I visited a small firm that builds field robots to order for planetary research groups. It wants a four-wheeled sample rover with an arm: it drives out over desert test ground, finds a small cache or rock, picks it up and brings it home. It expects to sell two a year, each to a different laboratory. Parts and shop work should stay under €60,000 a rover.

What they need:
- Picks up 0.5 kg from the ground, with 0.7 m of reach from the arm's shoulder.
- Drives at 0.3 m/s on the level, and climbs over rocks 150 mm high with all four wheels on the ground.
- Can raise its belly to clear 350 mm between the wheels, and squat again.
- Turns on the spot without ploughing the sand.
- Packs into a case of 850 × 600 × 600 mm inside, and weighs no more than 13 kg, so that one person can lift it.
- Runs for an hour on a charge.
- A stop button kills every motor while the computer stays on. The arm must not drop, and on a 20 degree slope the rover may creep at 2 cm/s at most.
- Works in dry sand and dust. No rain.
- The laboratories change the battery and the driving motors in the field with hand tools.

What it must take:
- Their computer: four PC/104 cards, 90 × 96 mm, stacked 15.24 mm apart.
- Two wide-angle cameras, 120 mm apart, looking ahead.
- A narrow-angle camera that can look ahead from at least 0.6 m above the ground, to find the cache.

The maker is a machining and sheet-metal shop with a powder printer for nylon. It lays up no composites, and at two a year nobody will pay for a mould.

The designer's answer:

**What the ground asks**

I size everything at the 13 kg limit: 128 N in all, 32 N a wheel. A 20 degree slope takes 128 × sin 20° = 44 N, or 1.1 N m at each 200 mm wheel. Rocks ask for far more, so each wheel gets a 26 mm gearmotor rated at 5 N m, 6.2 at peak. That is 50 N at the tread, more than a wheel carrying 32 N can usually grip. At 29 rpm it drives at 0.30 m/s.

With a rigid chassis, one wheel on a 150 mm rock lifts another off the ground. Springs would keep contact but sag whenever the arm reaches out. I choose two rockers joined by a differential, so that the body takes the mean of their angles. On a wheelbase of 551 mm, a 150 mm rock turns one rocker 16 degrees against the other, 8 each from the body. The stops stand at 25.

Skid steering would save four motors, but it ploughs. So every wheel steers about an upright axis through its centre. Turning on the spot asks for 53 degrees, and each head turns 95 either way. Scrubbing at the tread's edge takes about 32 N × 24 mm = 0.8 N m against 2.5 rated.

**Legs that lift the body and keep the steering upright**

To clear 350 mm and still pack flat, the legs must fold. Plain struts would tilt the steering axes by 45 degrees over that range. I make each leg a parallelogram: a 25 mm strut, 230 between pivots, with a 10 mm rod 48 above it. The heads then stay upright to the rocker.

One gearmotor per side moves both struts, through a 16-tooth pinion and two 42-tooth sectors that mesh with each other. That is cheaper than a motor and a strain-wave reducer for each leg. With the legs flattest, a side carrying half of 13 kg needs 64 N × 229 mm = 14.6 N m. The drive gives 12.5 rated and 15.5 at peak. The wheels and heads stay on the ground, so the true figure is lower, and a lift lasts 7.5 s before the brake holds it.

The struts would be lighter in carbon, but this shop lays up none. They are drawn 6061 tube with 1 mm walls, sawn, with fittings bonded and cross-pinned.

**The differential under the arm**

A beam across the top is the simple differential. But the folded arm carries its camera 8 mm above the rear deck, so a beam can't stand there, and further forward its links would lie open to the sand. I put it inside. Two hollow half-shafts, each holding its shoulder gearmotor, carry 41-tooth gears. Two countershafts 28 mm below the axis, with 17-tooth pinions, make them turn oppositely. The bearing blocks stand on a T-shaped aluminium plate, 8 mm thick and pocketed to a 1.5 mm skin. It carries both rockers and the arm, so the 1 mm folded tub only closes it and holds the equipment. The tub's walls clear each half-shaft by 4 mm all round, which would let sand in to the gears, so a felt ring bonded on each wall wipes the shaft.

**Wheel and steering head**

The wheel's gearmotor lies in a turned can, which is also the axle. The hub runs on two 30 × 37 × 4 bearings round it, one in the wheel's mid-plane. The gearhead gives torque only, through a steel square with 0.12 mm of play. Rims are printed in PA12: 64 slots for steel cleats cost nothing extra there, and there is no mould.

In the steering head, 62 N at the tread acts 225 mm below two bearings 13 apart: 62 × 225 / 13 = 1.1 kN, against 2.5 kN static. A second steel square turns the spindle, so the motor lifts out while the spindle stays.

**An arm that is also the mast**

The sample takes 0.5 × 9.81 × 0.714 = 3.5 N m at the shoulder. The joint is rated at 8.9, which leaves 5.4 for the arm's own weight: 1.5 kg centred 0.36 m out uses it up. Plain planetary gearheads with one degree of play would let the tip wander 12 mm, so the three arm joints get size 11 strain-wave reducers. To hold the price, nothing else does. A reducer good for 7,000 hours at 5 N m and 2,000 rpm should last 7,000 × (5/8.9)³ × (2,000/270) = 9,200 hours here.

The elbow is offset 50 mm, so the forearm folds flat above the upper arm. A separate mast would need its own hinge and room in the case. Instead the narrow camera sits at the upper arm's end: arm upright, turret turned half round, it looks ahead.

Flat jaws would squeeze a round stone out. Two fixed printed fingers with crooked tips and a thumb with a nail cage it instead. The thumb uses the steering gearmotor again, through a crank and push rod. Near its closed end the link passes on about 0.64 of the 2.5 N m, some 20 N at the tip.

**Power, stopping and leads**

The pack holds 73 Wh at 25.2 V. My own amplifier and power boards take the PC/104 outline, so both stacks share the standoffs between their cards. With every bridge at its limit the motors draw 9.1 A, under a 15 A fuse.

The stop button drops two relays in series in the motor supply. Five power-off brakes hold the arm's joints and the shoulders. Four more in the wheels would add length and cost, so a relay lays 10 ohms across each wheel motor instead.

The leads cross the joints of legs and arm in free loops between ties, clamps or grommets, so they bend and do not twist.

An open fan would blow dust over the cards, so 3 mm filter mats cover the fan, the nose vents and both rear outlets. The fan's lies under its guard, and the others are bonded inside the bare tub. Should they clog, the body's 0.38 m² of sheet must shed some 20 W from cards and boards. At about 3.5 W/m²K that puts the sheet 20 / (0.38 × 3.5) = 15 degrees above the air outside, in the shade. The air inside must be about as much warmer again than the sheet, so the cards would sit in air some 30 degrees above that outside.

**Making and building two a year**

Most pieces are turned or milled 6061, with 7075 for a few that sockets, teeth or pins load hard. Gears are hobbed, panels laser-cut. Dowels with diamond pins locate the bearing blocks, so no fitting by hand is needed. Both rockers are one assembly, turned half round.

The blocks and differential go onto the T first, then the rockers, boards and leads, then the arm, the deck plates and rear lid, and last the battery, through a belly hatch. A steering motor comes out after prying off its cap and backing off two screws. A wheel motor is unscrewed behind the hub cap and, with the can's rear cap pried off, drawn out backwards.

**Check**

- 0.5 kg at 0.7 m: reach met, 714 mm, and with the legs spread the hand reaches the ground. The shoulder works near its limit at full stretch; to be tested with the arm weighed. If the arm takes more than its 5.4 N m, that joint needs a larger reducer.
- 0.3 m/s: 0.30 on the level without slip, so not shown for loose sand or a low pack. To be tested; if it falls short, the wheels need a faster gearhead than 300:1.
- 150 mm rocks: the rockers allow it; the climb itself is to be tested.
- 350 mm under the belly: height met, 388 at the camera bar, its lowest point. At 13 kg the lift may run above the shoulder drive's rating, so it is to be tested. The wheelbase is then only 392, so the controller holds it to 0.1 m/s. The shoulders' rating lifts 2 × 12.5 / 0.229 = 109 N, or 11.1 kg without wheels and heads; for more they need a stronger gearhead.
- Turning on the spot: met, 53 degrees of steering needed and 95 there.
- Case: met, about 754 × 525 × 530 with legs spread and wheels straight.
- 13 kg: I budget 10 and expect up to 11.5 with so much aluminium. To be weighed.
- One hour: 73 Wh at about 55 W is 1.3 hours; to be tested.
- Stop: the circuit cuts the motors, leaves the computer on and lets the arm's brakes fall in. Creep on 20 degrees is estimated under 1 cm/s, but that counts on gearhead friction. Without it, 24 V at 29 rpm is 7.9 V s, and the 10 ohms alone allow 1.1 × 10 / 7.9² × 10 cm = 1.8 cm/s, of 2 permitted; the windings' own resistance adds to that and may take it over. Both to be tested; too fast a creep calls for smaller resistors.
- Dust: missed. Fan, vents and half-shafts have their filters and felt rings, but the well round the arm's pedestal is open, so fine dust will get into the body. Before release it must be closed. To be worked out is a collar that seals on the turning turret and lets eight moving leads through; the model doesn't have it. The bearings rely on their own lips. They, and the cards' cooling behind the filters in full sun, are to be tested.
- Field changes: met for battery, wheel and steering motors. The firm supplies the spare motors with their steel squares bonded on. Shoulder and arm motors are bonded to their gearing and go back to the bench.
- Computer cards and camera spacing: met, four cards on 15.24 mm standoffs and lenses 120 mm apart.
- Narrow camera: met, 0.71 m up.
- €60,000: not costed, so not shown; parts and shop hours must be added up before release. Shared gearmotors, one motor per pair of legs, strain-wave reducers only in the arm, and no moulds serve it.

design.py (build123d, millimetres) builds the pieces and their assembly, and ends with product, the parts list, where each made piece names the folder of its shop programs. Its other words: bodies: what moves as one, the first standing still; joins: how the copies of a body hold; joints: a tree, each at 0 in the pose drawn; stops: copies that meet at the end of a range; loops: pins that close a linkage; couples: gears, screws, belts and cables; cables: drawn only; order: each copy with the way it comes from, and how far; show: about six seconds of the product at work; beside: lies by the product; carries: the load of its use; yearly: how many are made in a year; spec: the ratings, loads, sizes and flows of such a product; drives: what moves each axis; tools: tool points with their payload; tolerances: datums, sizes and fits that matter, by piece. Part 1 of 4:

FILE: design.py
"""Sample Return Rover: four driven and steered wheels on two rockers with driven shoulders, and a folding arm."""

import functools
from collections import namedtuple
from math import acos, asin, atan2, cos, degrees, hypot, pi, radians, sin, sqrt, tan

from build123d import *


# The rover's own frame: x forward, y to its left, z up, origin in the middle of the differential's axis.

ROCKER_TILT = 11.3
DROOP = 8  # of each strut below its carrier's level
STEER = {"left front": 6, "left rear": 15, "right front": 3, "right rear": 10}
TURRET_TURN, UPPER_ARM_RISE, FOREARM_RISE, THUMB_RISE = 2, 4, 3, 15

# ---- Ranges
ROCKER_SWING = 25
DROOP_LEAST, DROOP_MOST = 5, 50  # 170 to 80 degrees between the legs
STEER_SWING, ARM_SWING, ELBOW_SWING, THUMB_SWING = 95, 186, 180, 100
TURRET_LEAST, TURRET_MOST = -135, 185  # turned half round, the upright arm is a mast whose camera looks ahead

# ---- Fits, fasteners and bearings
LEAD = 0.4  # lead-in of seats and spigots
SLIP, TIGHT, GLUE, K5, N7 = 0.04, 0.09, 0.3, 0.01, 0.01  # on the diameter; every screw is set with thread-locker
PITCH = {2: 0.4, 2.5: 0.45, 3: 0.5, 4: 0.7, 5: 0.8}
CLEAR = {2: 2.4, 2.5: 2.9, 3: 3.4, 4: 4.5, 5: 5.5}
HEAD = {2: 3.8, 2.5: 4.5, 3: 5.5, 4: 7, 5: 8.5}
CLIP_GROOVE, CLIP_D, CLIP_T = 5, 11, 0.7  # DIN 6799
Bearing = namedtuple("Bearing", "bore outside width land")
B6706, B6903, B6800 = Bearing(30, 37, 4, 32.6), Bearing(17, 30, 7, 21.2), Bearing(10, 19, 5, 12.9)
FlangedBush = namedtuple("FlangedBush", "bore outside flange length t")
LEG_BUSH, WRAP = FlangedBush(12, 14, 20, 7, 1), 0.04  # ISO 3547, and what it is larger than its seat
ShoulderScrew = namedtuple("ShoulderScrew", "d length thread reach head head_h")
ROOT_BOLT = ShoulderScrew(4, 25, 3, 7, 7, 3)  # ISO 7379
DogScrew = namedtuple("DogScrew", "d length point point_l")
MOUNT_SCREW = DogScrew(4, 8, 2.5, 2)  # ISO 4028
CLINCH = {3: (4.2, 6.3, 1.5), 4: (5.4, 7.9, 2)}  # hole, and the body's diameter and height
SnapRing = namedtuple("SnapRing", "groove outside t")
WR30, WR17 = SnapRing(29, 33.6, 1.5), SnapRing(16.2, 19.7, 1.2)  # lugless rings for shafts, series WR; the groove is 0.1 wider
PIN, BUSH_D, BUSH_L = 6, 8, 8
DOWEL, SMALL_DOWEL = 3, 2
DIAMOND_END, DIAMOND_LAND, DIAMOND_FLANK = {DOWEL: 5, SMALL_DOWEL: 4}, 1 / 4, 30  # the second pin of each pair: its relieved length, its lands in diameters, and its flanks' angle
CLOSE, S6 = 0.02, 0.015  # play of a ground journal or pin that is pushed in by hand, and the oversize of a diamond pin's shank

# ---- Gearmotors: diameter and length of gearhead, motor, and encoder with brake
Motor = namedtuple("Motor", "head motor tail pilot shaft reach screw screws circle socket", defaults=[0])
WHEEL_MOTOR = Motor((26, 39), (25, 42), (24, 4), 12, 6, 18, 2.5, 4, 19)
SHOULDER_MOTOR = Motor((26, 47), (25, 42), (24, 17), 12, 6, 15, 2.5, 4, 19, -7)
STEER_MOTOR = Motor((22, 32), (21.8, 28), (21, 4), 12, 6, 16, 2, 3, 17)
ARM_MOTOR = Motor((22, 16), (21.8, 24), (21, 10), 10, 4, 15, 2, 3, 17)
FLAT = 0.5  # depth of the flat on their shafts
MOTOR_WALL, CAN_BORE = 3, 26.2
DOG, DOG_R, DOG_L = 10, 3, 14  # the steel square on a wheel's or steering gearhead's shaft; 11.7 over its corners, it passes the pilot's hole
DOG_FLOAT = 0.12  # its play in the hub cap
STEER_FLOAT, DOG_BAND = 0.06, 0.015  # its play in the spindle, and how closely the flats of both are held to their axes
PLUG_W, PLUG_T, PLUG_IN, PLUG_OUT = 8, 4.4, 4, 3  # the eight-way plug in each tail
PRY = 1  # height of the two pry slots under a cap's rim

# ---- Potentiometers: bore, rotor, outside, height
RingPot = namedtuple("RingPot", "bore rotor outside height")
STEER_POT, ARM_POT = RingPot(16, 20, 26.6, 4.5), RingPot(40, 43, 52, 6)
SPOUT_D, SPOUT_H, SPOUT_AT = 3, 3, 11.7  # where the steering potentiometer's lead leaves it
ARM_POT_CIRCLE, POT_R, POT_FOOT, POT_H = 47.5, 6.8, 3, 9

# ---- Wheel and fork: z outward along the axle, y up
WHEEL_D, WHEEL_W, RIM_MOUTH, RIM_WALL = 200, 70, 178, 1.6
CLEATS, CLEAT_H, CLEAT_T, CLEAT_ROOT, CLEAT_GAP, TREAD_W = 64, 2.2, 0.3, 1.8, 1.5, 48
SPOKES, SPOKE_W, SPOKE_CIRCLE, SPOKE_END, SPOKE_FACE, PAD_W, PAD_T = 6, 3, 165, 176, 4, 10, 8
HUB_FLATS, HUB_BOSS, HUB_BACK, HUB_FRONT, HUB_SEAT, CAP_CIRCLE, CAP_T = 42, 41, -2, 35, 26, 42, 5
CAN_FRONT, CAN_BACK, CAN_FLANGE, CAN_CIRCLE, RING_D, RING_T = 34, -57, -9, 36, 42, 12
FORK_W, FORK_TOP, FORK_PAD, FORK_DOWEL = 16, 113, 9, 9

# ---- Steering head: z up from the axle, x toward the shoulder
HEAD_D, HEAD_BORE, HEAD_FOOT, HEAD_TOP, HEAD_FLOOR, HEAD_CAP_H = 38, 36, 122, 213, 156, 13
COLLAR_D, COLLAR_FOOT, COLLAR_TOP = 54, 126, 135
RETAINER_T, RETAINER_CIRCLE, SPACER_L, SPINDLE_TOP, STEER_STOP_R = 3, 34, 6, 148.5, 12
STEER_STOP_ANGLE = 60  # the stop pin stands over the fork, which shuts its hole from below
STEER_FACE, MOUNT_D, MOUNT_FOOT, MOUNT_FLANGE, MOUNT_FLANGE_T = 154.5, 27, 149.5, 30, 1.5  # the gearhead's face and its mount
POT_ROOM, DOG_ROOM = 0.7, 0.5  # under the mount, so that the spindle's bearings alone carry the rover
PIN_OUT, PIN_UP, LUG_R, LUG_W, LUG_ROOT, LUG_PLAY = 27, 155, 7, 25, 20, 0.4

# ---- Legs and rocker carrier: the carrier has z outward and y up
HALF_TRACK, LEG, ROD_ABOVE = 212, 230, 48
PIVOT_X, PIVOT_DROP = 21, 20
STRUT_D, ROD_D, ARM_TUBE_D, TUBE_WALL = 25, 10, 30, 1
ROOT_W, ROOT_H, ROOT_L, STRUT_END_L, EYE_L, EYE_R, SPIGOT_L, ROD_SPIGOT_L = 22, 26, 18, 24, 14, 6.5, 22, 16
CASE_BACK, CASE_FLOOR, CASE_TOP, LID_TOP = 169, 176, 193, 199
FLANGE_FACE, FLANGE_D, FLANGE_CIRCLE, NECK_D = 170, 42, 36, 32
SHOULDER_MOTOR_AT, GEAR_BORE, SHOULDER_POT_TURN = 164, 7, -62
LEG_JOURNAL, LEG_HUB, END_PLAY = LEG_BUSH.bore - 0.03, 16, 0.1  # f7
MODULE, GEAR_W, BACKLASH = 1, 8, 0.08
LEG_TEETH, DRIVE_TEETH = 42, 16
WIDE_SECTOR, NARROW_SECTOR = (-7.5, 6.5), (20, 29)  # from gap to gap, in pitches

# ---- Differential
SIDE_TEETH, COUNTER_TEETH = 41, 17
COUNTER_X = MODULE * COUNTER_TEETH / 2
COUNTER_DROP = sqrt((MODULE * (SIDE_TEETH + COUNTER_TEETH) / 2) ** 2 - COUNTER_X**2)
SHAFT_END, SIDE_GEAR_AT, CROSS_PIN_AT, INNER_BLOCK_AT, OUTER_BLOCK_AT, BLOCK_T, BLOCK_SCREW = 45, 55, 50, 64, 138, 8, 27
PINION_HUB, COUNTER_END, MIDDLE_BLOCK_AT, MIDDLE_SCREW = 6, 82, 11, 18
BLOCK_DOWEL, MIDDLE_DOWEL, DOWEL_UP = 20, 11, 4
CROSS_PIN, STOP_PIN, STOP_R = 5, 6, 26.5
STOP_ANGLE = ROCKER_SWING + degrees(asin((CROSS_PIN + STOP_PIN) / 2 / STOP_R))
STOPS = [(s * STOP_R * cos(radians(STOP_ANGLE)), -STOP_R * sin(radians(STOP_ANGLE))) for s in (1, -1)]
POT_SCREW = (-22, -33)
POT_EAR = (POT_SCREW[0] + COUNTER_X, POT_SCREW[1] + COUNTER_DROP)

# ---- Body
HALF_W, TAIL, NOSE, BELLY, DECK, HUMP, HUMP_FRONT, SLOPE = 150, -213, 189, -51, 11, 77, -52, 38
SLOPE_FOOT = HUMP_FRONT + (HUMP - DECK) / tan(radians(SLOPE))
TUB_T, COVER_T, BEND_R, TAB_W = 1, 0.8, 1, 14
FLOOR = BELLY + TUB_T
NOTCH_W, WELL_W, WELL_BACK, WELL_R = 84, 92, 88, 6
LID_FRONT, DECK_BACK, SEAM, LEDGE = -68, 52, 0.2, 8  # where the cover meets hump lid and deck plates, and how far they lie on the notch's liner
SCREW_IN = 10  # from the walls
HUMP_SCREWS = [(x, s * (HALF_W - SCREW_IN), HUMP) for x in (-192, LID_FRONT - 7) for s in (1, -1)] + [(TAIL + SCREW_IN, 0, HUMP)]
COVER_SCREWS = [(x, s * (HALF_W - SCREW_IN), z) for x, z in ((LID_FRONT + 6, HUMP), (DECK_BACK - 6, DECK)) for s in (1, -1)]
PLATE_SCREWS = [(DECK_BACK + 7, HALF_W - SCREW_IN), (160, HALF_W - SCREW_IN), (NOSE - SCREW_IN, 60)]
DECK_SCREWS = [(x, s * y, DECK) for x, y in PLATE_SCREWS for s in (1, -1)]
TOP_SCREWS = HUMP_SCREWS + COVER_SCREWS + DECK_SCREWS
TRIM_T, TRIM_LAP = 1, 3  # the guard on the well's edge
SILL, SILL_W, SILL_CLAMP = -11, 60, (NOSE + 8, 14)  # the ledge over the camera bar, and the screw of the arm cables' clamp on it
TEE_T, TEE_BAR, TEE_STEM, TEE_END, TEE_SKIN = 8, 68, 72, 168, 1.5
TEE_TOP = FLOOR + TEE_T
BAR_W, BAR_H, BAR_D, BAR_Z, STEREO_BASE = 172, 42, 51, -42, 120
WINDOW_W, WINDOW_H, WINDOW_T = 36, 33, 2
BAR_FRONT, BAR_BACK, CAMERA_L, CAMERA_POST, CAMERA_LEAD, BACK_SCREW = 4, 1.5, 26, (10, -8), 6, -15
BAR_SCREWS = [(s * 33, z) for s in (1, -1) for z in (-26, -37)]
FAN_Y, FAN_Z, FAN, FAN_T, FAN_HOLES = -116, -20, 50, 10, 40  # a standard 50 mm fan
VENT_Y, VENT_L, VENT_W, VENT_ROWS = 116, 36, 2.5, range(-30, -4, 5)  # slots in the nose, opposite the fan
FILTER_T, VENT_FILTER, OUTLET_FILTER, OUTLET_AT = 3, (46, 38), (64, 70), (95, 10)  # mats that lap the slots by 5; y and z of the outlets' middle
FELT_D, FELT_T = 48, 3  # the rings that wipe the half-shafts, outside the tub's walls
GROMMET_X, GROMMET_Z, GROMMET_HOLE, CAP_HOLE, CAP_WALL = 62, -12, 14, 10, 1.5  # each hole passes its leads' plugs
DRIVE_LEAD, POT_LEAD = 4, 2  # diameters of the eight-core and three-core cables
LEG_WAYS = [(-2.4, -1.5, DRIVE_LEAD), (2.4, -1.5, DRIVE_LEAD), (-1.5, 2.8, POT_LEAD), (1.5, 2.8, POT_LEAD)]  # through a leg's grommet
HEAD_WAYS = [(0, -0.5, DRIVE_LEAD), (0, 3.3, POT_LEAD)]  # through a head cap's grommet
ANTENNA = (-196, 122)
STOP_AT, SWITCH_AT, JACK_AT = (0, 58), (0, 5), (28, 5)  # y and z on the rear wall

# ---- Electrics
BOARD_L, BOARD_W, BOARD_T, STACK_PITCH = 90.17, 95.89, 1.6, 15.24  # PC/104
COMPUTER_FOOT, DRIVERS_FOOT = 8, 25  # the amplifiers' command sockets lie above the battery's strap
BOARD_HOLES = [(5.08, 5.08), (85.09, 5.08), (8.89, 90.81), (82.55, 90.81)]  # PC/104
COMPUTER_AT, DRIVERS_AT = (-176, -133), (-176, 37)
PACK_L, PACK_W, PACK_H, PACK_X, STRAP_W, STRAP_FOOT = 130, 68, 20, -122, 30, 14
XT30, XT30_IN, XT30_OUT, PACK_SOCKET = (10.2, 5.2), 6, 8, (-48, 25)  # section of the plug, its length in and out of the socket, and its place on the pack
STRAP_SCREW, STRAP_H, FOAM_T = PACK_L / 2 + 10, PACK_H + 1, 3
HATCH_L, HATCH_W, HATCH_SCREW = 156, 77, (72, 26)
IMU_X, IMU_HOLES = 62, 30

# ---- Arm. A joint's frame has z along its axis, from the reducer's output face toward the motor.
TURRET_X, TURRET_FACE, ARM_Z, UPPER_ARM, ELBOW_OFFSET, FOREARM = 135, -10, 120, 264, 50, 194
REDUCER_D, REDUCER_FLANGE, REDUCER_SEAT, REDUCER_L, REDUCER_CIRCLE, REDUCER_RATIO = 40, 54, 21, 26, 47, 100
OUTPUT_D, OUTPUT_CIRCLE, ARM_MOTOR_AT, MOTOR_CAN_END, SEAT_T = 26, 18, 32, 85, 6
PEDESTAL_D, PEDESTAL_FOOT, PEDESTAL_CIRCLE, PEDESTAL_DOWEL = 59, 74, 66, (27, 18)
LUG_BORE, LUG_FROM, LUG_TO = 54, -1, 4  # the turret's two stop lugs meet between these heights
WAVE_FROM, WAVE_HUB, WAVE_HUB_L = 17, 11, 4.5
DRUM_D, DRUM_WALL, DRUM_FOOT, DRUM_TOP, DRUM_SCREW = 80, 1.5, 17, 79, 21
BARREL_D, BARREL_BORE, BARREL_L, BARREL_NOSE = 59, 55, 58, 31
YOKE_W, CHEEK_T, CHEEK_R, CHEEK_FOOT, CHEEK_SCREW, CHEEK_DOWEL, CHEEK_LAP = 66, 6, 26, 41, 6, 13.5, 10
JOINT_MID = YOKE_W / 2 + 1
BLOCK_W, BLOCK_FROM, BLOCK_TO, BLOCK_UNDER = 35, -18, 18, 21  # the elbow block along the upper arm, and its sole under the tube
GOAL_CAMERA, GOAL_CAMERA_AT, BRACKET_T = (42, 44, 30), 31, 2
BRACKET_SCREWS, CAMERA_SCREWS = [(-8, 7), (-8, -7)], [(40, 7), (40, -7)]
BOX_FROM, BOX_TO, BOX_W = 58, 136, 56
HAND_EYE, ELBOW_EYE = (96, -15, 31), (66, 6, -31)  # on the box
BLOCK_PIN, BLOCK_LIP = -10, 2  # the elbow block's cross pin, and the shoulder on which its tube stops
STRUT_TIES, ARM_TIES, STRUT_CABLES, ARM_CABLES = (110, 180), (85, 185), (4.2, 14.8), (10.5, 17.3)  # along the tube; half the bundle's width, and its radius
CAN_TIE, FORK_TIE, CLAMP_BORE, CLAMP_REACH, CLAMP_T = -45, 89, 13, 12, 0.8

# ---- Hand: x forward from the wrist's boss, y up, z to the rover's right
WRIST_BACK, WRIST_W, PALM_W, PALM_BACK, WEB_T, FINGER_T, FINGER_ROUND, THUMB_W = 24, 32, 34, 100, 4, 8, 2.5, 16
THUMB_MOTOR, THUMB_PIVOT, THUMB_L = (75, 8), (216, -116), 68
THUMB_NAIL, FINGER_CROOK, FINGER_TIP = (76, -10), (188, -196), (210, -225)  # the sample is caged between the nail and the crooked tips
WRIST_SCREWS = [(58, -21), (92, -16), (92, -30)]
FINGER_SCREWS, FINGER_HOLES, FINGER_SLIT = [(166, -52), (149, -88)], [(194, -160), (189, -195)], [(160, -76), (179, -79)]
CRANK, CRANK_ANGLE, LEVER_ANGLE, CRANK_Z, CRANK_T, PUSH_T, PLAY = 22, 185, 95, -29, 9, 3, 0.3  # a crossed link on the left of the hand
CRANK_HUB, CRANK_EYE, TRUNNION_L, BRIDGE_R, BRIDGE_H = 8, 6, 12, 18, 26
BRIDGE_SCREWS, BRIDGE_DOWELS = [(12.5, s * 6.5) for s in (1, -1)], [(10.4, s * 11.6) for s in (1, -1)]

X, Y, Z = Vector(1, 0, 0), Vector(0, 1, 0), Vector(0, 0, 1)


# ======== Drawing aids

def at(x=0, y=0, z=0, way=Z, side=None):
    """A place whose z points along way."""
    return Location(Plane((x, y, z), x_dir=side or (Y if abs(way.X) > 0.99 else X - way * way.X), z_dir=way))


def polar(r, angle, centre=(0, 0)):
    return centre[0] + r * cos(radians(angle)), centre[1] + r * sin(radians(angle))


def ring(circle, count, z, way=Z, start=0):
    """Places evenly spaced on a bolt circle."""
    return [at(*polar(circle / 2, start + k * 360 / count), z, way) for k in range(count)]


def chain(corners):
    """Lines and arcs (start, middle or None, end) round corners: (a, b), (a, b, radius) or (a, b, -chamfer)."""
    turns = []
    for before, corner, after in zip(corners[-1:] + corners[:-1], corners, corners[1:] + corners[:1]):
        p, size = Vector(*corner[:2]), corner[2] if len(corner) > 2 else 0
        u, v = (Vector(*before[:2]) - p).normalized(), (Vector(*after[:2]) - p).normalized()
        half = acos(u.dot(v)) / 2
        back = size / tan(half) if size > 0 else -size
        turns.append((p + u * back, p + (u + v).normalized() * (size / sin(half) - size) if size > 0 else None, p + v * back))
    joined = [s for a, b in zip(turns, turns[1:] + turns[:1]) for s in (a, (a[2], None, b[0]))]
    return [s for s in joined if (s[2] - s[0]).length > 1e-6]


def bounded(segments):
    edges = [Edge.make_line(a, b) if middle is None else Edge.make_three_point_arc(a, middle, b) for a, middle, b in segments]
    face = Face(Wire(edges))
    return face if face.normal_at().Z > 0 else -face


def outline(*corners):
    return bounded(chain(list(corners)))


def halved(section):
    """A turned section is listed as (diameter, z, radius or -chamfer)."""
    return [(d / 2, *rest) for d, *rest in section]


def turned(section, mode=Mode.ADD, place=Location()):
    revolve(place * (Plane.XZ * outline(*halved(section))), Axis(place), mode=mode)


def wrapped(*circles):
    """The outline of a band laid anticlockwise round circles (x, y, radius); a negative radius is a hollow."""
    lines = []
    for (x0, y0, r0), (x1, y1, r1) in zip(circles, circles[1:] + circles[:1]):
        a = atan2(y1 - y0, x1 - x0) - acos((r0 - r1) / hypot(x1 - x0, y1 - y0))
        lines.append((Vector(x0 + r0 * cos(a), y0 + r0 * sin(a)), Vector(x1 + r1 * cos(a), y1 + r1 * sin(a)), a))
    segments = []
    for (x, y, r), before, line in zip(circles, lines[-1:] + lines[:-1], lines):
        if r:
            a = before[2] + ((line[2] - before[2]) % (2 * pi) - (2 * pi if r < 0 else 0)) / 2
            segments.append((before[1], Vector(x + r * cos(a), y + r * sin(a)), line[0]))
        segments.append((line[0], None, line[1]))
    return bounded(segments)


def oblong(x0, y0, x1, y1, radius=0):
    return outline((x0, y0, radius), (x1, y0, radius), (x1, y1, radius), (x0, y1, radius))


def disc(d, x=0, y=0):
    return Face(Wire.make_circle(d / 2, Plane((x, y, 0))))


def blended(faces, radius, hollow=True):
    """The union of faces with its inside corners rounded, or else its outside ones."""
    face = faces[0].fuse(*faces[1:]).clean().faces()[0]
    sharp = []
    for corner in face.vertices():
        p = Vector(corner)
        u, v = [e % 0 if (e @ 0 - p).length < 1e-5 else -(e % 1) for e in face.edges() if min((e @ 0 - p).length, (e @ 1 - p).length) < 1e-5]
        if u.dot(v) > -0.999 and face.is_inside(p + (u + v).normalized() * 0.1) != hollow:
            sharp.append(corner)
    return face.fillet_2d(radius, sharp)


def slab(face, z0, z1, mode=Mode.ADD, plane=Plane.XY):
    """Extrudes a sketch between two heights over a plane."""
    extrude(plane.offset(z0) * face, z1 - z0, dir=plane.z_dir, mode=mode)


def pocket(face, z0, z1, plane=Plane.XY):
    slab(face, z0, z1, Mode.SUBTRACT, plane)


def d_shape(d):
    """The section of a shaft with a flat toward +x."""
    x = d / 2 - FLAT
    a, b = Vector(x, sqrt(d * d / 4 - x * x)), Vector(x, -sqrt(d * d / 4 - x * x))
    return bounded([(a, Vector(-d / 2, 0), b), (b, None, a)])


def sector(radius, first, last):
    return bounded([(Vector(), None, Vector(*polar(radius, first))), tuple(Vector(*polar(radius, a)) for a in (first, (first + last) / 2, last)), (Vector(*polar(radius, last)), None, Vector())])


def square(size, radius):
    return oblong(-size / 2, -size / 2, size / 2, size / 2, radius)


def teeth(count, phase=0):
    """An involute gear of 20 degrees, with a tooth at phase."""
    pitch = MODULE * count / 2
    base, root, tip = pitch * cos(radians(20)), pitch - 1.25 * MODULE, pitch + MODULE
    involute = lambda r: degrees(tan(acos(min(base / r, 1))) - acos(min(base / r, 1)))
    half = lambda r: 90 / count - degrees(BACKLASH / 2 / pitch) + involute(pitch) - involute(r)
    foot, segments = max(base, root), []
    for k in range(count):
        p = lambda r, side, n=0: Vector(*polar(r, phase + (k + n) * 360 / count + side * half(r)))
        waist = (foot + tip) / 2
        segments += [(p(root, -1), None, p(foot, -1)), (p(foot, -1), p(waist, -1), p(tip, -1)), (p(tip, -1), p(tip, 0), p(tip, 1)),
                     (p(tip, 1), p(waist, 1), p(foot, 1)), (p(foot, 1), None, p(root, 1)), (p(root, 1), None, p(root, -1, 1))]
    return bounded([s for s in segments if (s[2] - s[0]).length > 1e-6])


def fold(plane, a, b, angle, t):
    """Bends a sheet along its edge a to b, up or down, and gives the plane of the flange, which lies to the left."""
    start = plane.location * Pos(*a) * Rot(0, 0, degrees(atan2(b[1] - a[1], b[0] - a[0])))
    centre = Pos(0, 0, t + BEND_R if angle > 0 else -BEND_R)
    edge = Plane.XZ * oblong(0, 0, hypot(b[0] - a[0], b[1] - a[1]), t)
    revolve(start * edge, Axis(start * centre * at(way=X if angle > 0 else -X)), abs(angle))
    return Plane(start * centre * Rot(angle, 0, 0) * centre.inverse())


def flange(plane, face, t):
    slab(face, 0, t, plane=plane)


# Holes are entered from their place's +z. Each is noted in hole_table, from which the piece's programs are written.
Bore = namedtuple("Bore", "kind place d depth through mouth")
hole_table = []


def sink(kind, places, d, depth, through, mouth, section):
    hole_table.extend(Bore(kind, place, d, depth, through, mouth) for place in places)
    tool = Solid.revolve(Plane.XZ * outline(*halved([(0, 0), *section, (0, section[-1][1])][: len(section) + 1 + (section[-1][0] > 0)])), 360, Axis.Z)
    add([place * tool for place in places], mode=Mode.SUBTRACT)


def drilled(places, d, depth, counterbore=None, countersink=None):
    """Through holes."""
    mouth = [(d, 0)]
    if counterbore:
        mouth = [(counterbore[0], 0), (counterbore[0], -counterbore[1]), (d, -counterbore[1])]
    if countersink:
        mouth = [(countersink, 0), (d, (d - countersink) / 2)]
    sink("drill", places, d, depth, True, counterbore or countersink, [*mouth, (d, -depth)])


def blind(places, d, depth):
    sink("drill", places, d, depth, False, None, [(d, 0), (d, -depth), (0, -depth - 0.3 * d)])


def tapped(places, d, depth, through=False):
    core, deep = d - PITCH[d], depth + 3 * PITCH[d]
    end = [] if through else [(core, -depth), (core, -deep), (0, -deep - 0.3 * core)]
    sink("tap", places, d, depth, through, None, [(d, 0), (d, -depth), *end])


def reamed(places, d, depth, through=True):
    end = [] if through else [(d - 0.2, -depth), (d - 0.2, -depth - 0.6), (0, -depth - 0.6 - 0.3 * (d - 0.2))]
    sink("ream", places, d, depth, through, d + 0.6, [(d + 0.6, 0), (d, -0.3), (d, -depth), *end])


def bored(places, d, depth, lead_in=True):
    """H7 seats."""
    mouth = [(d + 2 * LEAD, 0), (d, -LEAD)] if lead_in else [(d, 0)]
    sink("bore", places, d, depth, False, mouth[0][0] if lead_in else None, [*mouth, (d, -depth)])


def cross_pinned(d, across, heights):
    """Holes along y through a tube or spigot: the pin clocks the bonded joint and sets its length"""
    reamed([at(0, across / 2 + 0.1, z, Y) for z in heights], d, across + 0.5)


def pry_slots(spigot, rim):
    """On both sides of a cap, under its rim."""
    for s in (1, -1):
        pocket(oblong(-rim, s * (spigot / 2 + 0.2), rim, s * rim), 0, PRY)


def face_screws(motor, z, way=Z, centre=(0, 0)):
    """The places of a gearmotor's face screws."""
    return [Pos(*centre) * p for p in ring(motor.circle, motor.screws, z, way, 180 / motor.screws)]


# ======== Wheel

TREAD_D = WHEEL_D - 2 * CLEAT_H
SPOKE_HOLES = functools.partial(ring, SPOKE_CIRCLE, SPOKES)
RIM_SHOULDER = 8
CLEAT_TURNS = [Rot(0, 0, k * 360 / CLEATS) for k in range(CLEATS)]


def make_rim():
    """With a slot for each cleat over a rib inside."""
    edge, inside = WHEEL_W / 2, TREAD_D - 2 * RIM_WALL
    side = [(RIM_MOUTH, edge - RIM_WALL), (RIM_MOUTH, edge), (TREAD_D, edge, RIM_SHOULDER)]
    lining = (inside, edge - RIM_WALL, RIM_SHOULDER - RIM_WALL)
    other = lambda corner: (corner[0], -corner[1], *corner[2:])
    rib = [(inside, 0), (inside - 10, 0), (inside - 10, 2), (inside, 2)]
    root, slot, end = TREAD_D / 2 - CLEAT_ROOT, CLEAT_T / 2 + 0.1, TREAD_W / 2 + 0.2
    with BuildPart() as p:
        turned([*side, *map(other, side[::-1]), other(lining), *rib, lining])
        lug = oblong(SPOKE_CIRCLE / 2 - 6, -7, inside / 2 + 0.4, 7, 1)
        stop = oblong(SPOKE_END / 2 + 0.2, -5, inside / 2 + 0.4, 5)
        for k in range(SPOKES):
            slab(Rot(0, 0, k * 360 / SPOKES) * lug, -1, SPOKE_FACE)
            slab(Rot(0, 0, k * 360 / SPOKES) * stop, SPOKE_FACE, SPOKE_FACE + 3)
        drilled(SPOKE_HOLES(SPOKE_FACE), CLEAR[3], 6)
        bar = Solid.extrude(Pos(0, 0, -end - 1) * oblong(root - 1, -slot - 0.9, inside / 2 + 0.3, slot + 0.9), (0, 0, 2 * end + 2))
        slit = Solid.extrude(Pos(0, 0, -end) * oblong(root, -slot, WHEEL_D / 2, slot), (0, 0, 2 * end))
        add([place * bar for place in CLEAT_TURNS])
        add([place * slit for place in CLEAT_TURNS], mode=Mode.SUBTRACT)
    return p.part


def make_cleat():
    """A blade with four teeth; x along the axle, y outward from its slot's floor."""
    with BuildPart() as p:
        slab(oblong(-TREAD_W / 2, 0, TREAD_W / 2, CLEAT_ROOT + CLEAT_H), 0, CLEAT_T)
        for x in (-TREAD_W / 4, 0, TREAD_W / 4):
            pocket(oblong(x - CLEAT_GAP / 2, CLEAT_ROOT, x + CLEAT_GAP / 2, 9, 0.5), 0, CLEAT_T)
    return p.part


HUB_BORE = B6706.outside - N7
HUB_SECTION = [(HUB_BORE, HUB_BACK, -LEAD), (HUB_BOSS, HUB_BACK), (HUB_BOSS, SPOKE_FACE), (SPOKE_END, SPOKE_FACE, -LEAD),
               (SPOKE_END, SPOKE_FACE + PAD_T, -LEAD), (148, SPOKE_FACE + PAD_T), (52, HUB_FRONT - 11), (52, HUB_FRONT, -LEAD),
               (HUB_BORE, HUB_FRONT, -LEAD), (HUB_BORE, HUB_SEAT), (35, HUB_SEAT), (35, HUB_BACK + B6706.width), (HUB_BORE, HUB_BACK + B6706.width)]


def make_hub():
    """A hexagonal hub with six tapering blades."""
    with BuildPart() as p:
        turned(HUB_SECTION)
        corner, tip = HUB_FLATS / sqrt(3), SPOKE_END / 2 + 1
        root = corner - SPOKE_W / 2 / sqrt(3)
        blade = [(root, SPOKE_W / 2, 4.5), (SPOKE_CIRCLE / 2 - 11, SPOKE_W / 2, 4.5), (SPOKE_CIRCLE / 2 - 4, PAD_W / 2, 3), (tip, PAD_W / 2)]
        spoke = [(x, -y, *r) for x, y, *r in blade] + blade[::-1]
        star = [(*polar(hypot(x, y), degrees(atan2(y, x)) + k * 360 / SPOKES), *r) for k in range(SPOKES) for x, y, *r in spoke]
        slab(outline(*star), HUB_BACK - 1, HUB_FRONT + 1, Mode.INTERSECT)
        tapped(SPOKE_HOLES(SPOKE_FACE + PAD_T), 3, PAD_T, through=True)
        tapped(ring(CAP_CIRCLE, SPOKES, HUB_FRONT), 2.5, 6)
    return p.part


def make_drive_dog():
    """Bonded on a gearhead's flat, it takes the torque in steel and floats in a square socket"""
    with BuildPart() as p:
        slab(square(DOG, DOG_R), 0, DOG_L)
        pocket(d_shape(WHEEL_MOTOR.shaft), 0, DOG_L)
    return p.part


def dog_socket(z0, z1, play):
    pocket(square(DOG + play, DOG_R - 0.3), z0, z1)


def close_flats(across, z):
    """The tolerances of a dog's or a socket's four flats."""
    return [{"at": [*polar(across / 2, 90 * k), z], "place": DOG_BAND} for k in range(4)]


WHEEL_SHAFT_END = CAN_FRONT - MOTOR_WALL + WHEEL_MOTOR.reach
HUB_CAP_END, CAP_RECESS = WHEEL_SHAFT_END + 1.7, CAN_FRONT + 3.5
HUB_CAP_SECTION = [(34.4, HUB_FRONT - 3), (B6706.outside - 0.15, HUB_FRONT - 3, -0.3), (B6706.outside - 0.15, HUB_FRONT), (48, HUB_FRONT, -0.3),
                   (48, HUB_FRONT + CAP_T, -0.6), (18, HUB_FRONT + CAP_T, 1), (18, HUB_CAP_END, -1), (0, HUB_CAP_END), (0, CAP_RECESS), (34.4, CAP_RECESS)]


def make_hub_cap():
    """Takes the torque from the drive dog to the hub."""
    with BuildPart() as p:
        turned(HUB_CAP_SECTION)
        dog_socket(CAP_RECESS, WHEEL_SHAFT_END + 0.5, DOG_FLOAT)
        drilled(ring(CAP_CIRCLE, SPOKES, HUB_FRONT + CAP_T), CLEAR[2.5], CAP_T)
    return p.part


HUB_CLIP_AT, AXLE_D = HUB_SEAT + B6706.width, B6706.bore + K5
DRIVE_CAN_SECTION = [(CAN_BORE, CAN_BACK, -0.3), (29, CAN_BACK, -0.3), (29, CAN_FLANGE - RING_T - 1), (30 - SLIP, CAN_FLANGE - RING_T), (30 - SLIP, CAN_FLANGE),
                     (RING_D, CAN_FLANGE, -0.3), (RING_D, CAN_FLANGE + 5, -0.3), (B6706.land, CAN_FLANGE + 5), (B6706.land, HUB_BACK), (AXLE_D, HUB_BACK),
                     (AXLE_D, HUB_CLIP_AT), (WR30.groove, HUB_CLIP_AT), (WR30.groove, HUB_CLIP_AT + WR30.t + 0.1), (AXLE_D, HUB_CLIP_AT + WR30.t + 0.1), (AXLE_D, CAN_FRONT, -LEAD),
                     (WHEEL_MOTOR.pilot, CAN_FRONT), (WHEEL_MOTOR.pilot, CAN_FRONT - MOTOR_WALL), (CAN_BORE, CAN_FRONT - MOTOR_WALL)]


def make_drive_can():
    """Holds the wheel's gearmotor, and is the axle on which the hub runs."""
    with BuildPart() as p:
        turned(DRIVE_CAN_SECTION)
        drilled(face_screws(WHEEL_MOTOR, CAN_FRONT), CLEAR[2.5], MOTOR_WALL)
        tapped(ring(CAN_CIRCLE, 4, CAN_FLANGE + 5, start=45), 3, 5, through=True)
    return p.part


CAN_CAP_SECTION = [(23, -2.5), (CAN_BORE + TIGHT, -2.5, -0.3), (CAN_BORE + TIGHT, 0), (29, 0), (29, 5, 3.5), (CAP_HOLE, 5, -0.3), (CAP_HOLE, 5 - CAP_WALL), (23, 5 - CAP_WALL)]


def make_can_cap():
    with BuildPart() as p:
        turned(CAN_CAP_SECTION)
        pry_slots(CAN_BORE, 29)
    return p.part


def make_fork():
    """Reaches from the spindle round the rim's inner edge and back into the wheel."""
    back, under = CAN_FLANGE - RING_T, FORK_TOP - FORK_PAD
    with BuildPart() as p:
        side = outline((-RING_D, CAN_FLANGE), (38, CAN_FLANGE, 30), (78, -39, 12), (under, -39, 7), (under, 14), (FORK_TOP, 14),
                       (FORK_TOP, -50, 17), (74, -50, 22), (34, back, 18), (-RING_D, back))
        slab(side, -RING_D, RING_D, plane=Plane.YZ)
        slab(blended([disc(RING_D), oblong(-FORK_W / 2, 0, FORK_W / 2, FORK_TOP + 1)], 5.5), -60, 20, Mode.INTERSECT)
        bored([at(z=CAN_FLANGE)], 30, RING_T)
        drilled(ring(CAN_CIRCLE, 4, CAN_FLANGE, start=45), CLEAR[3], RING_T)
        drilled([at(0, under, 0, -Y)], CLEAR[5], FORK_PAD, countersink=11.2)
        reamed([at(0, FORK_TOP, s * FORK_DOWEL, Y) for s in (1, -1)], 3, 5, through=False)
    return p.part


# ======== Steering head

# 6.2 N m at the tread puts 1.1 kN on each steering bearing, 13 apart; a 6903 bears 2.5 kN standing.
HEAD_SEAT = HEAD_FOOT + 2 * B6903.width + SPACER_L
HEAD_PINS = (PIN_UP, PIN_UP + ROD_ABOVE)


def mount_screws(d):
    """On both sides of the head, at a diameter."""
    return [at(0, s * d / 2, (MOUNT_FOOT + STEER_FACE) / 2, Y * s) for s in (1, -1)]


def make_steering_housing():
    """Holds the steering gearmotor over the spindle's bearings; two pairs of lugs take the strut and the rod."""
    with BuildPart() as p:
        slab(blended([disc(HEAD_D), oblong(0, -LUG_W / 2, PIN_OUT + LUG_R + 1, LUG_W / 2)], 8.5), COLLAR_TOP, HEAD_TOP)
        low, high, end = *HEAD_PINS, PIN_OUT + LUG_R
        lugs = outline((-40, COLLAR_TOP), (-40, HEAD_TOP), (LUG_ROOT + 2, HEAD_TOP), (end, high + 5, 6), (end, high - LUG_R, LUG_R),
                       (LUG_ROOT, high - LUG_R, 5), (LUG_ROOT, low + LUG_R, 5), (end, low + LUG_R, LUG_R), (end, low - LUG_R, LUG_R),
                       (LUG_ROOT, low - LUG_R, 5), (LUG_ROOT, COLLAR_TOP, 5), (end, COLLAR_TOP), (end, COLLAR_TOP - 1), (-39, COLLAR_TOP - 1))
        slab(lugs, -30, 30, Mode.INTERSECT, Plane.XZ)
        for bushes, z0, z1 in ((2, low - LUG_R - 6, (low + high) / 2), (1, (low + high) / 2, HEAD_TOP + 1)):
            gap = bushes * BUSH_L + LUG_PLAY
            pocket(oblong(LUG_ROOT, -gap / 2, end + 1, gap / 2), z0, z1)
        slab(disc(COLLAR_D), COLLAR_FOOT, COLLAR_TOP)
        slab(disc(HEAD_D), HEAD_FOOT, COLLAR_FOOT)
        pocket(disc(COLLAR_D - 3) - disc(HEAD_D), COLLAR_FOOT, COLLAR_TOP - 2)
        pocket(disc(HEAD_BORE - 0.4), HEAD_FLOOR, HEAD_TOP)
        bored([at(z=HEAD_TOP)], HEAD_BORE, 3)
        bored([at(z=HEAD_FOOT, way=-Z)], B6903.outside - N7, HEAD_SEAT - HEAD_FOOT)
        bored([at(z=HEAD_SEAT, way=-Z)], MOUNT_D, HEAD_FLOOR + 0.5 - HEAD_SEAT, lead_in=False)
        bored([at(z=HEAD_FLOOR)], MOUNT_D, LEAD + 0.1)  # its lead-in
        tapped(mount_screws(HEAD_D), MOUNT_SCREW.d, (HEAD_D - MOUNT_D) / 2 + 0.2, through=True)
        tapped(ring(RETAINER_CIRCLE, 4, HEAD_FOOT, -Z, 45), 2, 6)
        reamed([at(PIN_OUT, LUG_W / 2, z, Y) for z in HEAD_PINS], PIN, LUG_W)
    return p.part


MOUNT_TOP, MOUNT_RECESS = HEAD_FLOOR + MOUNT_FLANGE_T, STEER_MOTOR.head[0] + 0.4
MOUNT_SECTION = [(STEER_MOTOR.pilot, MOUNT_FOOT), (MOUNT_D - SLIP, MOUNT_FOOT, -LEAD), (MOUNT_D - SLIP, HEAD_FLOOR), (MOUNT_FLANGE, HEAD_FLOOR), (MOUNT_FLANGE, MOUNT_TOP, -0.3),
                 (MOUNT_RECESS, MOUNT_TOP, -0.3), (MOUNT_RECESS, STEER_FACE), (STEER_MOTOR.pilot, STEER_FACE)]


def make_motor_mount():
    """Screwed to the steering gearmotor, and lifted out with it once two dog-point screws are backed off; they take 136 N each at peak torque.
    Its notch clocks the potentiometer by the spout, and lets the lead by"""
    half = SPOUT_D / 2 + 0.05
    with BuildPart() as p:
        turned(MOUNT_SECTION)
        pocket(wrapped((SPOUT_AT, 0, half), (MOUNT_FLANGE, 0, half)), MOUNT_FOOT, MOUNT_TOP)
        drilled(face_screws(STEER_MOTOR, MOUNT_FOOT, -Z), CLEAR[2], STEER_FACE - MOUNT_FOOT, counterbore=(4.2, STEER_FACE - MOTOR_WALL - MOUNT_FOOT))
        blind(mount_screws(MOUNT_D), MOUNT_SCREW.point, MOUNT_SCREW.point_l + 0.5)
    return p.part


HEAD_CAP_SECTION = [(33, -2.5), (HEAD_BORE + TIGHT, -2.5, -0.3), (HEAD_BORE + TIGHT, 0), (HEAD_D + 1.5, 0), (HEAD_D + 1.5, 2.5, -0.6), (31, 2.5, 0.5), (31, HEAD_CAP_H, 3),
                    (CAP_HOLE, HEAD_CAP_H, -0.3), (CAP_HOLE, HEAD_CAP_H - CAP_WALL), (28, HEAD_CAP_H - CAP_WALL), (28, 1), (33, 1)]


def make_head_cap():
    """Its crown covers the encoder and the plug."""
    with BuildPart() as p:
        turned(HEAD_CAP_SECTION)
        pry_slots(HEAD_BORE, HEAD_D)
    return p.part


RETAINER_BORE = B6903.land + 0.6
RETAINER_SECTION = [(RETAINER_BORE, 0), (HEAD_D, 0, -0.3), (HEAD_D, RETAINER_T, -0.3), (RETAINER_BORE, RETAINER_T)]


def make_bearing_retainer():
    """The spindle's pin runs in its slot, whose ends are the steering's stops. Its z points down."""
    r, half = STEER_STOP_R, DOWEL / 2 + 0.2
    end = STEER_SWING - degrees(0.2 / r)
    arc = lambda radius, s: tuple(Vector(*polar(radius, k * s * end)) for k in (-1, 0, 1))
    tip = lambda s: (Vector(*polar(r + s * half, s * end)), Vector(*polar(half, s * (end + 90), polar(r, s * end))), Vector(*polar(r - s * half, s * end)))
    with BuildPart() as p:
        turned(RETAINER_SECTION)
        pocket(Rot(0, 0, -STEER_STOP_ANGLE) * bounded([arc(r + half, 1), tip(1), arc(r - half, -1), tip(-1)]), 0, RETAINER_T)
        drilled(ring(RETAINER_CIRCLE, 4, RETAINER_T, start=45), CLEAR[2], RETAINER_T)
    return p.part


SPACER_SECTION = [(27.2, 0), (B6903.outside - 0.2, 0, -0.3), (B6903.outside - 0.2, SPACER_L, -0.3), (27.2, SPACER_L)]


def make_bearing_spacer():
    """Spreads the steering bearings"""
    with BuildPart() as p:
        turned(SPACER_SECTION)
    return p.part


SPINDLE_SOCKET, SPINDLE_GROOVE = SPINDLE_TOP - DOG_L - 0.5, HEAD_SEAT + WR17.t + 0.1
SPINDLE_FLANGE, SPINDLE_D, STEER_POT_AT = HEAD_FOOT - RETAINER_T - 0.5, B6903.bore + K5, MOUNT_FOOT - POT_ROOM - STEER_POT.height
STEER_STOP = polar(STEER_STOP_R, STEER_STOP_ANGLE)
SPINDLE_SECTION = [(5, FORK_TOP), (29, FORK_TOP, -0.3), (29, SPINDLE_FLANGE, -0.3), (19.6, SPINDLE_FLANGE), (19.6, HEAD_FOOT), (SPINDLE_D, HEAD_FOOT),
                   (SPINDLE_D, HEAD_SEAT), (WR17.groove, HEAD_SEAT), (WR17.groove, SPINDLE_GROOVE), (SPINDLE_D, SPINDLE_GROOVE),
                   (SPINDLE_D, STEER_POT_AT, -0.2), (STEER_POT.bore - SLIP, STEER_POT_AT), (STEER_POT.bore - SLIP, SPINDLE_TOP, -0.3),
                   (8, SPINDLE_TOP), (8, SPINDLE_SOCKET), (4.2, SPINDLE_SOCKET), (4.2, FORK_TOP + 9), (5, FORK_TOP + 9)]


def make_spindle():
    """Takes the steering's drive dog, turns the potentiometer by a flat, carries the stop pin, and clocks the fork by a dowel and a diamond pin"""
    with BuildPart() as p:
        turned(SPINDLE_SECTION)
        dog_socket(SPINDLE_SOCKET, SPINDLE_TOP, STEER_FLOAT)
        pocket(oblong((STEER_POT.bore - SLIP) / 2 - FLAT, -5, SPINDLE_D, 5), STEER_POT_AT, SPINDLE_TOP)
        reamed([at(0, s * FORK_DOWEL, FORK_TOP, -Z) for s in (1, -1)], 3, 3.5, through=False)
        reamed([at(*STEER_STOP, FORK_TOP, -Z)], DOWEL, SPINDLE_FLANGE - FORK_TOP)
    return p.part


def pin_section(grip):
    """A headed pin with a groove for a DIN 6799 clip; the head's underside is at z = 0."""
    d, groove, t = PIN, CLIP_GROOVE, CLIP_T
    shank, end = d - SLIP, -grip - t - 1.6
    return [(0, end), (shank, end, -0.3), (shank, -grip - t - 0.05), (groove, -grip - t - 0.05), (groove, -grip), (shank, -grip), (shank, 0), (d + 3, 0), (d + 3, 1.5, -0.4), (0, 1.5)]


LINK_GRIP, THUMB_GRIP = LUG_W + 0.1, PALM_W + 2 * FINGER_T + 0.2
CRANK_GRIP = CRANK_T + PUSH_T + 2 * PLAY
LEVER_GRIP = THUMB_W / 2 - CRANK_Z + PUSH_T + 2 * PLAY


def make_pin(grip):
    with BuildPart() as p:
        turned(pin_section(grip))
    return p.part


def make_link_pin():
    return make_pin(LINK_GRIP)


def make_thumb_pin():
    return make_pin(THUMB_GRIP)


def make_crank_pin():
    return make_pin(CRANK_GRIP)


def make_lever_pin():
    return make_pin(LEVER_GRIP)


# ======== Legs: each fitting has its pivot along y at the origin, and z toward its tube

STRUT_L, ROD_L = LEG - ROOT_L - STRUT_END_L, LEG - 2 * EYE_L
UPPER_TUBE_L, FOREARM_TUBE_L = UPPER_ARM + BLOCK_TO - BLOCK_LIP - BARREL_NOSE, FOREARM - WRIST_BACK - BARREL_NOSE
STRUT_SPIGOT = STRUT_D - 2 * TUBE_WALL - GLUE


def make_tube(d, length, pin, first, last):
    """Pinned so far from each end."""
    with BuildPart() as p:
        with BuildSketch():
            Circle(d / 2)
            Circle(d / 2 - TUBE_WALL, mode=Mode.SUBTRACT)
        extrude(amount=length)
        cross_pinned(pin, d, (first, length - last))
    return p.part


def make_strut():
    return make_tube(STRUT_D, STRUT_L, DOWEL, SPIGOT_L / 2, SPIGOT_L / 2)


def make_rod():
    return make_tube(ROD_D, ROD_L, SMALL_DOWEL, ROD_SPIGOT_L / 2, ROD_SPIGOT_L / 2)


def make_upper_arm_tube():
    return make_tube(ARM_TUBE_D, UPPER_TUBE_L, DOWEL, SPIGOT_L / 2, BLOCK_TO - BLOCK_LIP - BLOCK_PIN)


def make_forearm_tube():
    return make_tube(ARM_TUBE_D, FOREARM_TUBE_L, DOWEL, SPIGOT_L / 2, SPIGOT_L / 2)


STRUT_ROOT_SECTION = [(0, -12), (33, -12, -5), (33, ROOT_L - 2), (STRUT_D, ROOT_L - 2), (STRUT_D, ROOT_L), (STRUT_SPIGOT, ROOT_L),
                      (STRUT_SPIGOT, ROOT_L + SPIGOT_L, -LEAD), (19, ROOT_L + SPIGOT_L), (19, 10), (0, 10)]


def make_strut_root():
    """Bolted through its shaft by a shoulder screw, whose lock nut clamps it: 1290 N a side at peak torque is 103 MPa of shear, and 54 MPa on the hole"""
    with BuildPart() as p:
        turned(STRUT_ROOT_SECTION)
        pocket(disc(40) - oblong(-ROOT_H / 2, -ROOT_W / 2, ROOT_H / 2, ROOT_W / 2, 2), -12, ROOT_L - 2)
        reamed([at(0, ROOT_W / 2, 0, Y)], LEG_BUSH.bore, ROOT_W)
        reamed([at(ROOT_H / 2, 0, 0, X)], ROOT_BOLT.d, ROOT_H)
        cross_pinned(DOWEL, STRUT_SPIGOT, [ROOT_L + SPIGOT_L / 2])
    return p.part


TONGUE_L = 9
STRUT_END_SECTION = [(0, -EYE_R), (21, -EYE_R), (21, TONGUE_L + 1), (STRUT_D, 19), (STRUT_D, STRUT_END_L), (STRUT_SPIGOT, STRUT_END_L),
                     (STRUT_SPIGOT, STRUT_END_L + SPIGOT_L, -LEAD), (19, STRUT_END_L + SPIGOT_L), (19, 17), (0, 17)]
ROD_SPIGOT = ROD_D - 2 * TUBE_WALL - GLUE
ROD_EYE_SECTION = [(0, -EYE_R), (2 * EYE_R, -EYE_R, EYE_R - 0.5), (2 * EYE_R, EYE_L, -1.2), (ROD_SPIGOT, EYE_L), (ROD_SPIGOT, EYE_L + ROD_SPIGOT_L, -LEAD), (0, EYE_L + ROD_SPIGOT_L)]


def make_strut_end():
    """Two steel-backed bushes wide, since it alone takes the wheel's side load: 62 MPa at their ends at peak torque, of 140 allowed."""
    with BuildPart() as p:
        turned(STRUT_END_SECTION)
        pocket(disc(30) - oblong(-EYE_R, -BUSH_L, EYE_R, BUSH_L), -EYE_R, TONGUE_L)
        pocket(oblong(-10, -10, 10, 0) - disc(2 * EYE_R), -10, 10, Plane.XZ)
        reamed([at(0, BUSH_L, 0, Y)], BUSH_D, 2 * BUSH_L)
        cross_pinned(DOWEL, STRUT_SPIGOT, [STRUT_END_L + SPIGOT_L / 2])
    return p.part


def make_rod_eye():
    with BuildPart() as p:
        turned(ROD_EYE_SECTION)
        pocket(disc(30) - oblong(-10, -BUSH_L / 2, 10, BUSH_L / 2), -EYE_R, TONGUE_L)
        reamed([at(0, BUSH_L / 2, 0, Y)], BUSH_D, BUSH_L)
        cross_pinned(SMALL_DOWEL, ROD_SPIGOT, [EYE_L + ROD_SPIGOT_L / 2])
    return p.part


# ======== Rocker carrier and shoulder gears

PIVOTS = [(s * PIVOT_X, -PIVOT_DROP) for s in (1, -1)]
STUDS = [(s * PIVOT_X, ROD_ABOVE - PIVOT_DROP) for s in (1, -1)]
LID_SCREW, LID_DOWELS = (0, -42), [(0, 28), (0, -36.5)]

SHOULDER_POT = at(*PIVOTS[0], CASE_BACK, -Z) * Rot(0, 0, SHOULDER_POT_TURN)


def mirrored(*circles):
    return wrapped(*circles, *[(-x, y, r) for x, y, r in circles[::-1] if x])


def carrier_outline():
    return mirrored((8, -39, 7), (*PIVOTS[0], 14), (*STUDS[0], 6))


# 62 N at the tread, with the legs drooped 50 degrees, puts 1.2 kN on each of a leg's two bushes, 24 apart, and the teeth up to 0.74 kN more: 27 MPa, of 140 allowed.
def bush_seats(face, wall, way):
    """For the legs' bushes, with their flanges let into the face."""
    deep = LEG_BUSH.t + END_PLAY / 2
    for c in PIVOTS:
        pocket(disc(LEG_BUSH.flange + 0.5), -deep, 0, Plane(at(*c, face, way)))
    reamed([at(*c, face, way) * Pos(0, 0, -deep) for c in PIVOTS], LEG_BUSH.outside, wall - deep)


def make_carrier():
    """The case of the shoulder's gears."""
    with BuildPart() as p:
        slab(carrier_outline(), CASE_BACK, CASE_TOP)
        pocket(mirrored((*LID_DOWELS[1], -4), (9.5, -38, 3.5), (*PIVOTS[0], 11.5), (24, 1, 5), (19, 17, 5.5)), CASE_FLOOR, CASE_TOP)
        for x, y in STUDS:
            pocket(Pos(x / 2, y) * oblong(-5.5, -3.5, 5.5, 3.5, 3.2), CASE_FLOOR, CASE_TOP)
        bored([at(z=CASE_BACK, way=-Z)], FLANGE_D, FLANGE_FACE - CASE_BACK)
        bush_seats(CASE_FLOOR, CASE_FLOOR - CASE_BACK, Z)
        wall = CASE_FLOOR - FLANGE_FACE
        bored([at(z=CASE_FLOOR)], B6800.outside - N7, B6800.width)
        pocket(disc(17), FLANGE_FACE, CASE_FLOOR)
        tapped([SHOULDER_POT * Pos(*POT_EAR)], 2.5, CASE_FLOOR - CASE_BACK, through=True)
        drilled(ring(FLANGE_CIRCLE, 4, CASE_FLOOR), CLEAR[3], wall, counterbore=(6, 3.2))
        drilled([at(*c, CASE_TOP) for c in STUDS], CLEAR[4], CASE_TOP - CASE_BACK)
        tapped([at(*LID_SCREW, CASE_TOP)], 3, 8)
        reamed([at(*c, CASE_TOP) for c in LID_DOWELS], 3, 5, through=False)
    return p.part


def make_carrier_lid():
    with BuildPart() as p:
        slab(carrier_outline(), CASE_TOP, LID_TOP)
        pocket(oblong(-19, 12, 19, 22, 4.5), CASE_TOP, LID_TOP - 1.5)
        bored([at(z=CASE_TOP, way=-Z)], B6800.outside - N7, B6800.width)
        pocket(disc(17), CASE_TOP, CASE_TOP + B6800.width + 0.2)
        bush_seats(CASE_TOP, LID_TOP - CASE_TOP, -Z)
        reamed([at(*c, LID_TOP) for c in STUDS], 8, LID_TOP - CASE_TOP)
        drilled([at(*LID_SCREW, LID_TOP)], CLEAR[3], LID_TOP - CASE_TOP)
        reamed([at(*c, CASE_TOP, -Z) for c in LID_DOWELS], 3, LID_TOP - CASE_TOP)
    return p.part


GEAR_TOP, PINION_AT = CASE_TOP - 0.5, CASE_FLOOR + 0.5
WIDE_GEAR_AT, NARROW_GEAR_AT = PINION_AT, PINION_AT + GEAR_W + 0.5
GEAR_FOOT, STUB_END = CASE_BACK + 0.3, CASE_BACK - POT_H - 0.5
POT_STUB = [(0, STUB_END), (PIN - SLIP, STUB_END, -0.3), (PIN - SLIP, GEAR_FOOT, 0.5)]  # turns the shoulder's potentiometer


def leg_gear_section(teeth_from, stub=()):
    tip, end = MODULE * (LEG_TEETH + 2), HALF_TRACK + ROOT_W / 2
    return [*(stub or [(0, GEAR_FOOT)]), (LEG_JOURNAL, GEAR_FOOT, -0.3), (LEG_JOURNAL, CASE_FLOOR, 0.5), (LEG_HUB, CASE_FLOOR), (LEG_HUB, teeth_from, 0.5 * (teeth_from > PINION_AT)), (tip, teeth_from), (tip, GEAR_TOP),
            (LEG_HUB, GEAR_TOP), (LEG_HUB, CASE_TOP), (LEG_JOURNAL, CASE_TOP, 0.5), (LEG_JOURNAL, end, -LEAD),
            (GEAR_BORE, end), (GEAR_BORE, CASE_FLOOR + 0.18 * GEAR_BORE), (0, CASE_FLOOR)]


def leg_gear_blank(section, teeth_from, gaps):
    first, last = (k * 360 / LEG_TEETH for k in gaps)
    wedge = outline((0, 0), polar(45, first), polar(45, (first + last) / 2), polar(45, last))
    with BuildPart() as p:
        turned(section)
        pocket(disc(100) - blended([disc(LEG_HUB + 1), wedge], 4.5), teeth_from, GEAR_TOP)
        if section[0][1] < GEAR_FOOT:
            pocket(oblong(PIN / 2 - FLAT - 0.02, -5, 5, 5), STUB_END, CASE_BACK - POT_FOOT + 0.5)
    return p.part


def make_leg_gear(teeth_from, gaps, phase, stub=()):
    """The shaft of one strut, with its toothed sector"""
    with BuildPart() as p:
        add(leg_gear_blank(leg_gear_section(teeth_from, stub), teeth_from, gaps))
        pocket(disc(60) - teeth(LEG_TEETH, phase), teeth_from, GEAR_TOP)
        reamed([at(0, LEG_BUSH.bore / 2, HALF_TRACK, Y)], ROOT_BOLT.d, LEG_BUSH.bore)
    return p.part


def make_wide_leg_gear():
    return make_leg_gear(WIDE_GEAR_AT, WIDE_SECTOR, 0)


def make_narrow_leg_gear():
    return make_leg_gear(NARROW_GEAR_AT, NARROW_SECTOR, 180 / LEG_TEETH, POT_STUB)


PINION_FOOT, PINION_SOCKET, PINION_END = SHOULDER_MOTOR_AT + 3.5, SHOULDER_MOTOR_AT + SHOULDER_MOTOR.reach + 1, CASE_TOP + B6800.width - 0.3
DRIVE_TIP, PILOT_HOLE = MODULE * (DRIVE_TEETH + 2), SHOULDER_MOTOR.shaft - 2 * FLAT
JOURNAL_D, LID_JOURNAL_D = B6800.bore + K5, B6800.bore - CLOSE
DRIVE_PINION_SECTION = [(PILOT_HOLE, PINION_FOOT), (JOURNAL_D, PINION_FOOT, -0.3), (JOURNAL_D, CASE_FLOOR), (B6800.land, CASE_FLOOR), (B6800.land, PINION_AT), (DRIVE_TIP, PINION_AT),
                        (DRIVE_TIP, PINION_AT + GEAR_W), (B6800.land, PINION_AT + GEAR_W), (B6800.land, CASE_TOP), (LID_JOURNAL_D, CASE_TOP), (LID_JOURNAL_D, PINION_END, -0.3),
                        (6.5, PINION_END), (6.5, PINION_SOCKET), (PILOT_HOLE, PINION_SOCKET)]


def make_drive_pinion():
    """Runs in carrier and lid, which take 535 and 250 N of its peak tooth force; the gearhead gives it torque only.
    It is pressed into the carrier's bearing while that is open from behind; the lid's bearing floats, and slides on by hand"""
    with BuildPart() as p:
        turned(DRIVE_PINION_SECTION)
        pocket(disc(30) - teeth(DRIVE_TEETH), PINION_AT, PINION_AT + GEAR_W)
        pocket(d_shape(SHOULDER_MOTOR.shaft), PINION_FOOT, PINION_SOCKET)
    return p.part


STUD_CLIP_AT = HALF_TRACK + BUSH_L / 2 + 0.2
ROD_STUD_SECTION = [(4, CASE_TOP + 0.5), (8 - SLIP, CASE_TOP + 0.5, -0.3), (8 - SLIP, LID_TOP), (11, LID_TOP), (11, HALF_TRACK - BUSH_L / 2 - 0.2, -1), (PIN - SLIP, HALF_TRACK - BUSH_L / 2 - 0.2),
                    (PIN - SLIP, STUD_CLIP_AT), (5, STUD_CLIP_AT), (5, STUD_CLIP_AT + 0.75), (PIN - SLIP, STUD_CLIP_AT + 0.75), (PIN - SLIP, STUD_CLIP_AT + 2.3, -0.3), (0, STUD_CLIP_AT + 2.3),
                    (0, CASE_TOP + 11.1), (3.3, CASE_TOP + 10.1), (3.3, CASE_TOP + 8), (4, CASE_TOP + 8)]


def make_rod_stud():
    with BuildPart() as p:
        turned(ROD_STUD_SECTION)
    return p.part


# ======== Differential, all of it: z outward along the axis, y up

OUTER_FACE, INNER_FACE, MIDDLE_FACE = OUTER_BLOCK_AT + BLOCK_T, INNER_BLOCK_AT + BLOCK_T, MIDDLE_BLOCK_AT + BLOCK_T
HALF_SHAFT_SECTION = [(CAN_BORE, SHAFT_END, -0.3), (B6706.bore - 0.02, SHAFT_END, -LEAD), (B6706.bore - 0.02, OUTER_FACE - 6), (B6706.bore + K5, OUTER_FACE - 5), (B6706.bore + K5, OUTER_FACE),
                      (NECK_D, OUTER_FACE), (NECK_D, FLANGE_FACE - 6, 0.4), (FLANGE_D - SLIP, FLANGE_FACE - 6, -0.3), (FLANGE_D - SLIP, FLANGE_FACE, -0.3),
                      (25, FLANGE_FACE), (25, SHOULDER_MOTOR_AT + MOTOR_WALL), (SHOULDER_MOTOR.pilot, SHOULDER_MOTOR_AT + MOTOR_WALL), (SHOULDER_MOTOR.pilot, SHOULDER_MOTOR_AT), (CAN_BORE, SHOULDER_MOTOR_AT)]


def make_half_shaft():
    """Hollow: the shoulder's gearmotor lies in it, screwed to its end wall."""
    with BuildPart() as p:
        turned(HALF_SHAFT_SECTION)
        tapped(ring(FLANGE_CIRCLE, 4, FLANGE_FACE), 3, 6, through=True)
        drilled(face_screws(SHOULDER_MOTOR, SHOULDER_MOTOR_AT + MOTOR_WALL), CLEAR[2.5], MOTOR_WALL)
        reamed([at(B6706.bore / 2, 0, CROSS_PIN_AT, X)], CROSS_PIN, B6706.bore)
    return p.part
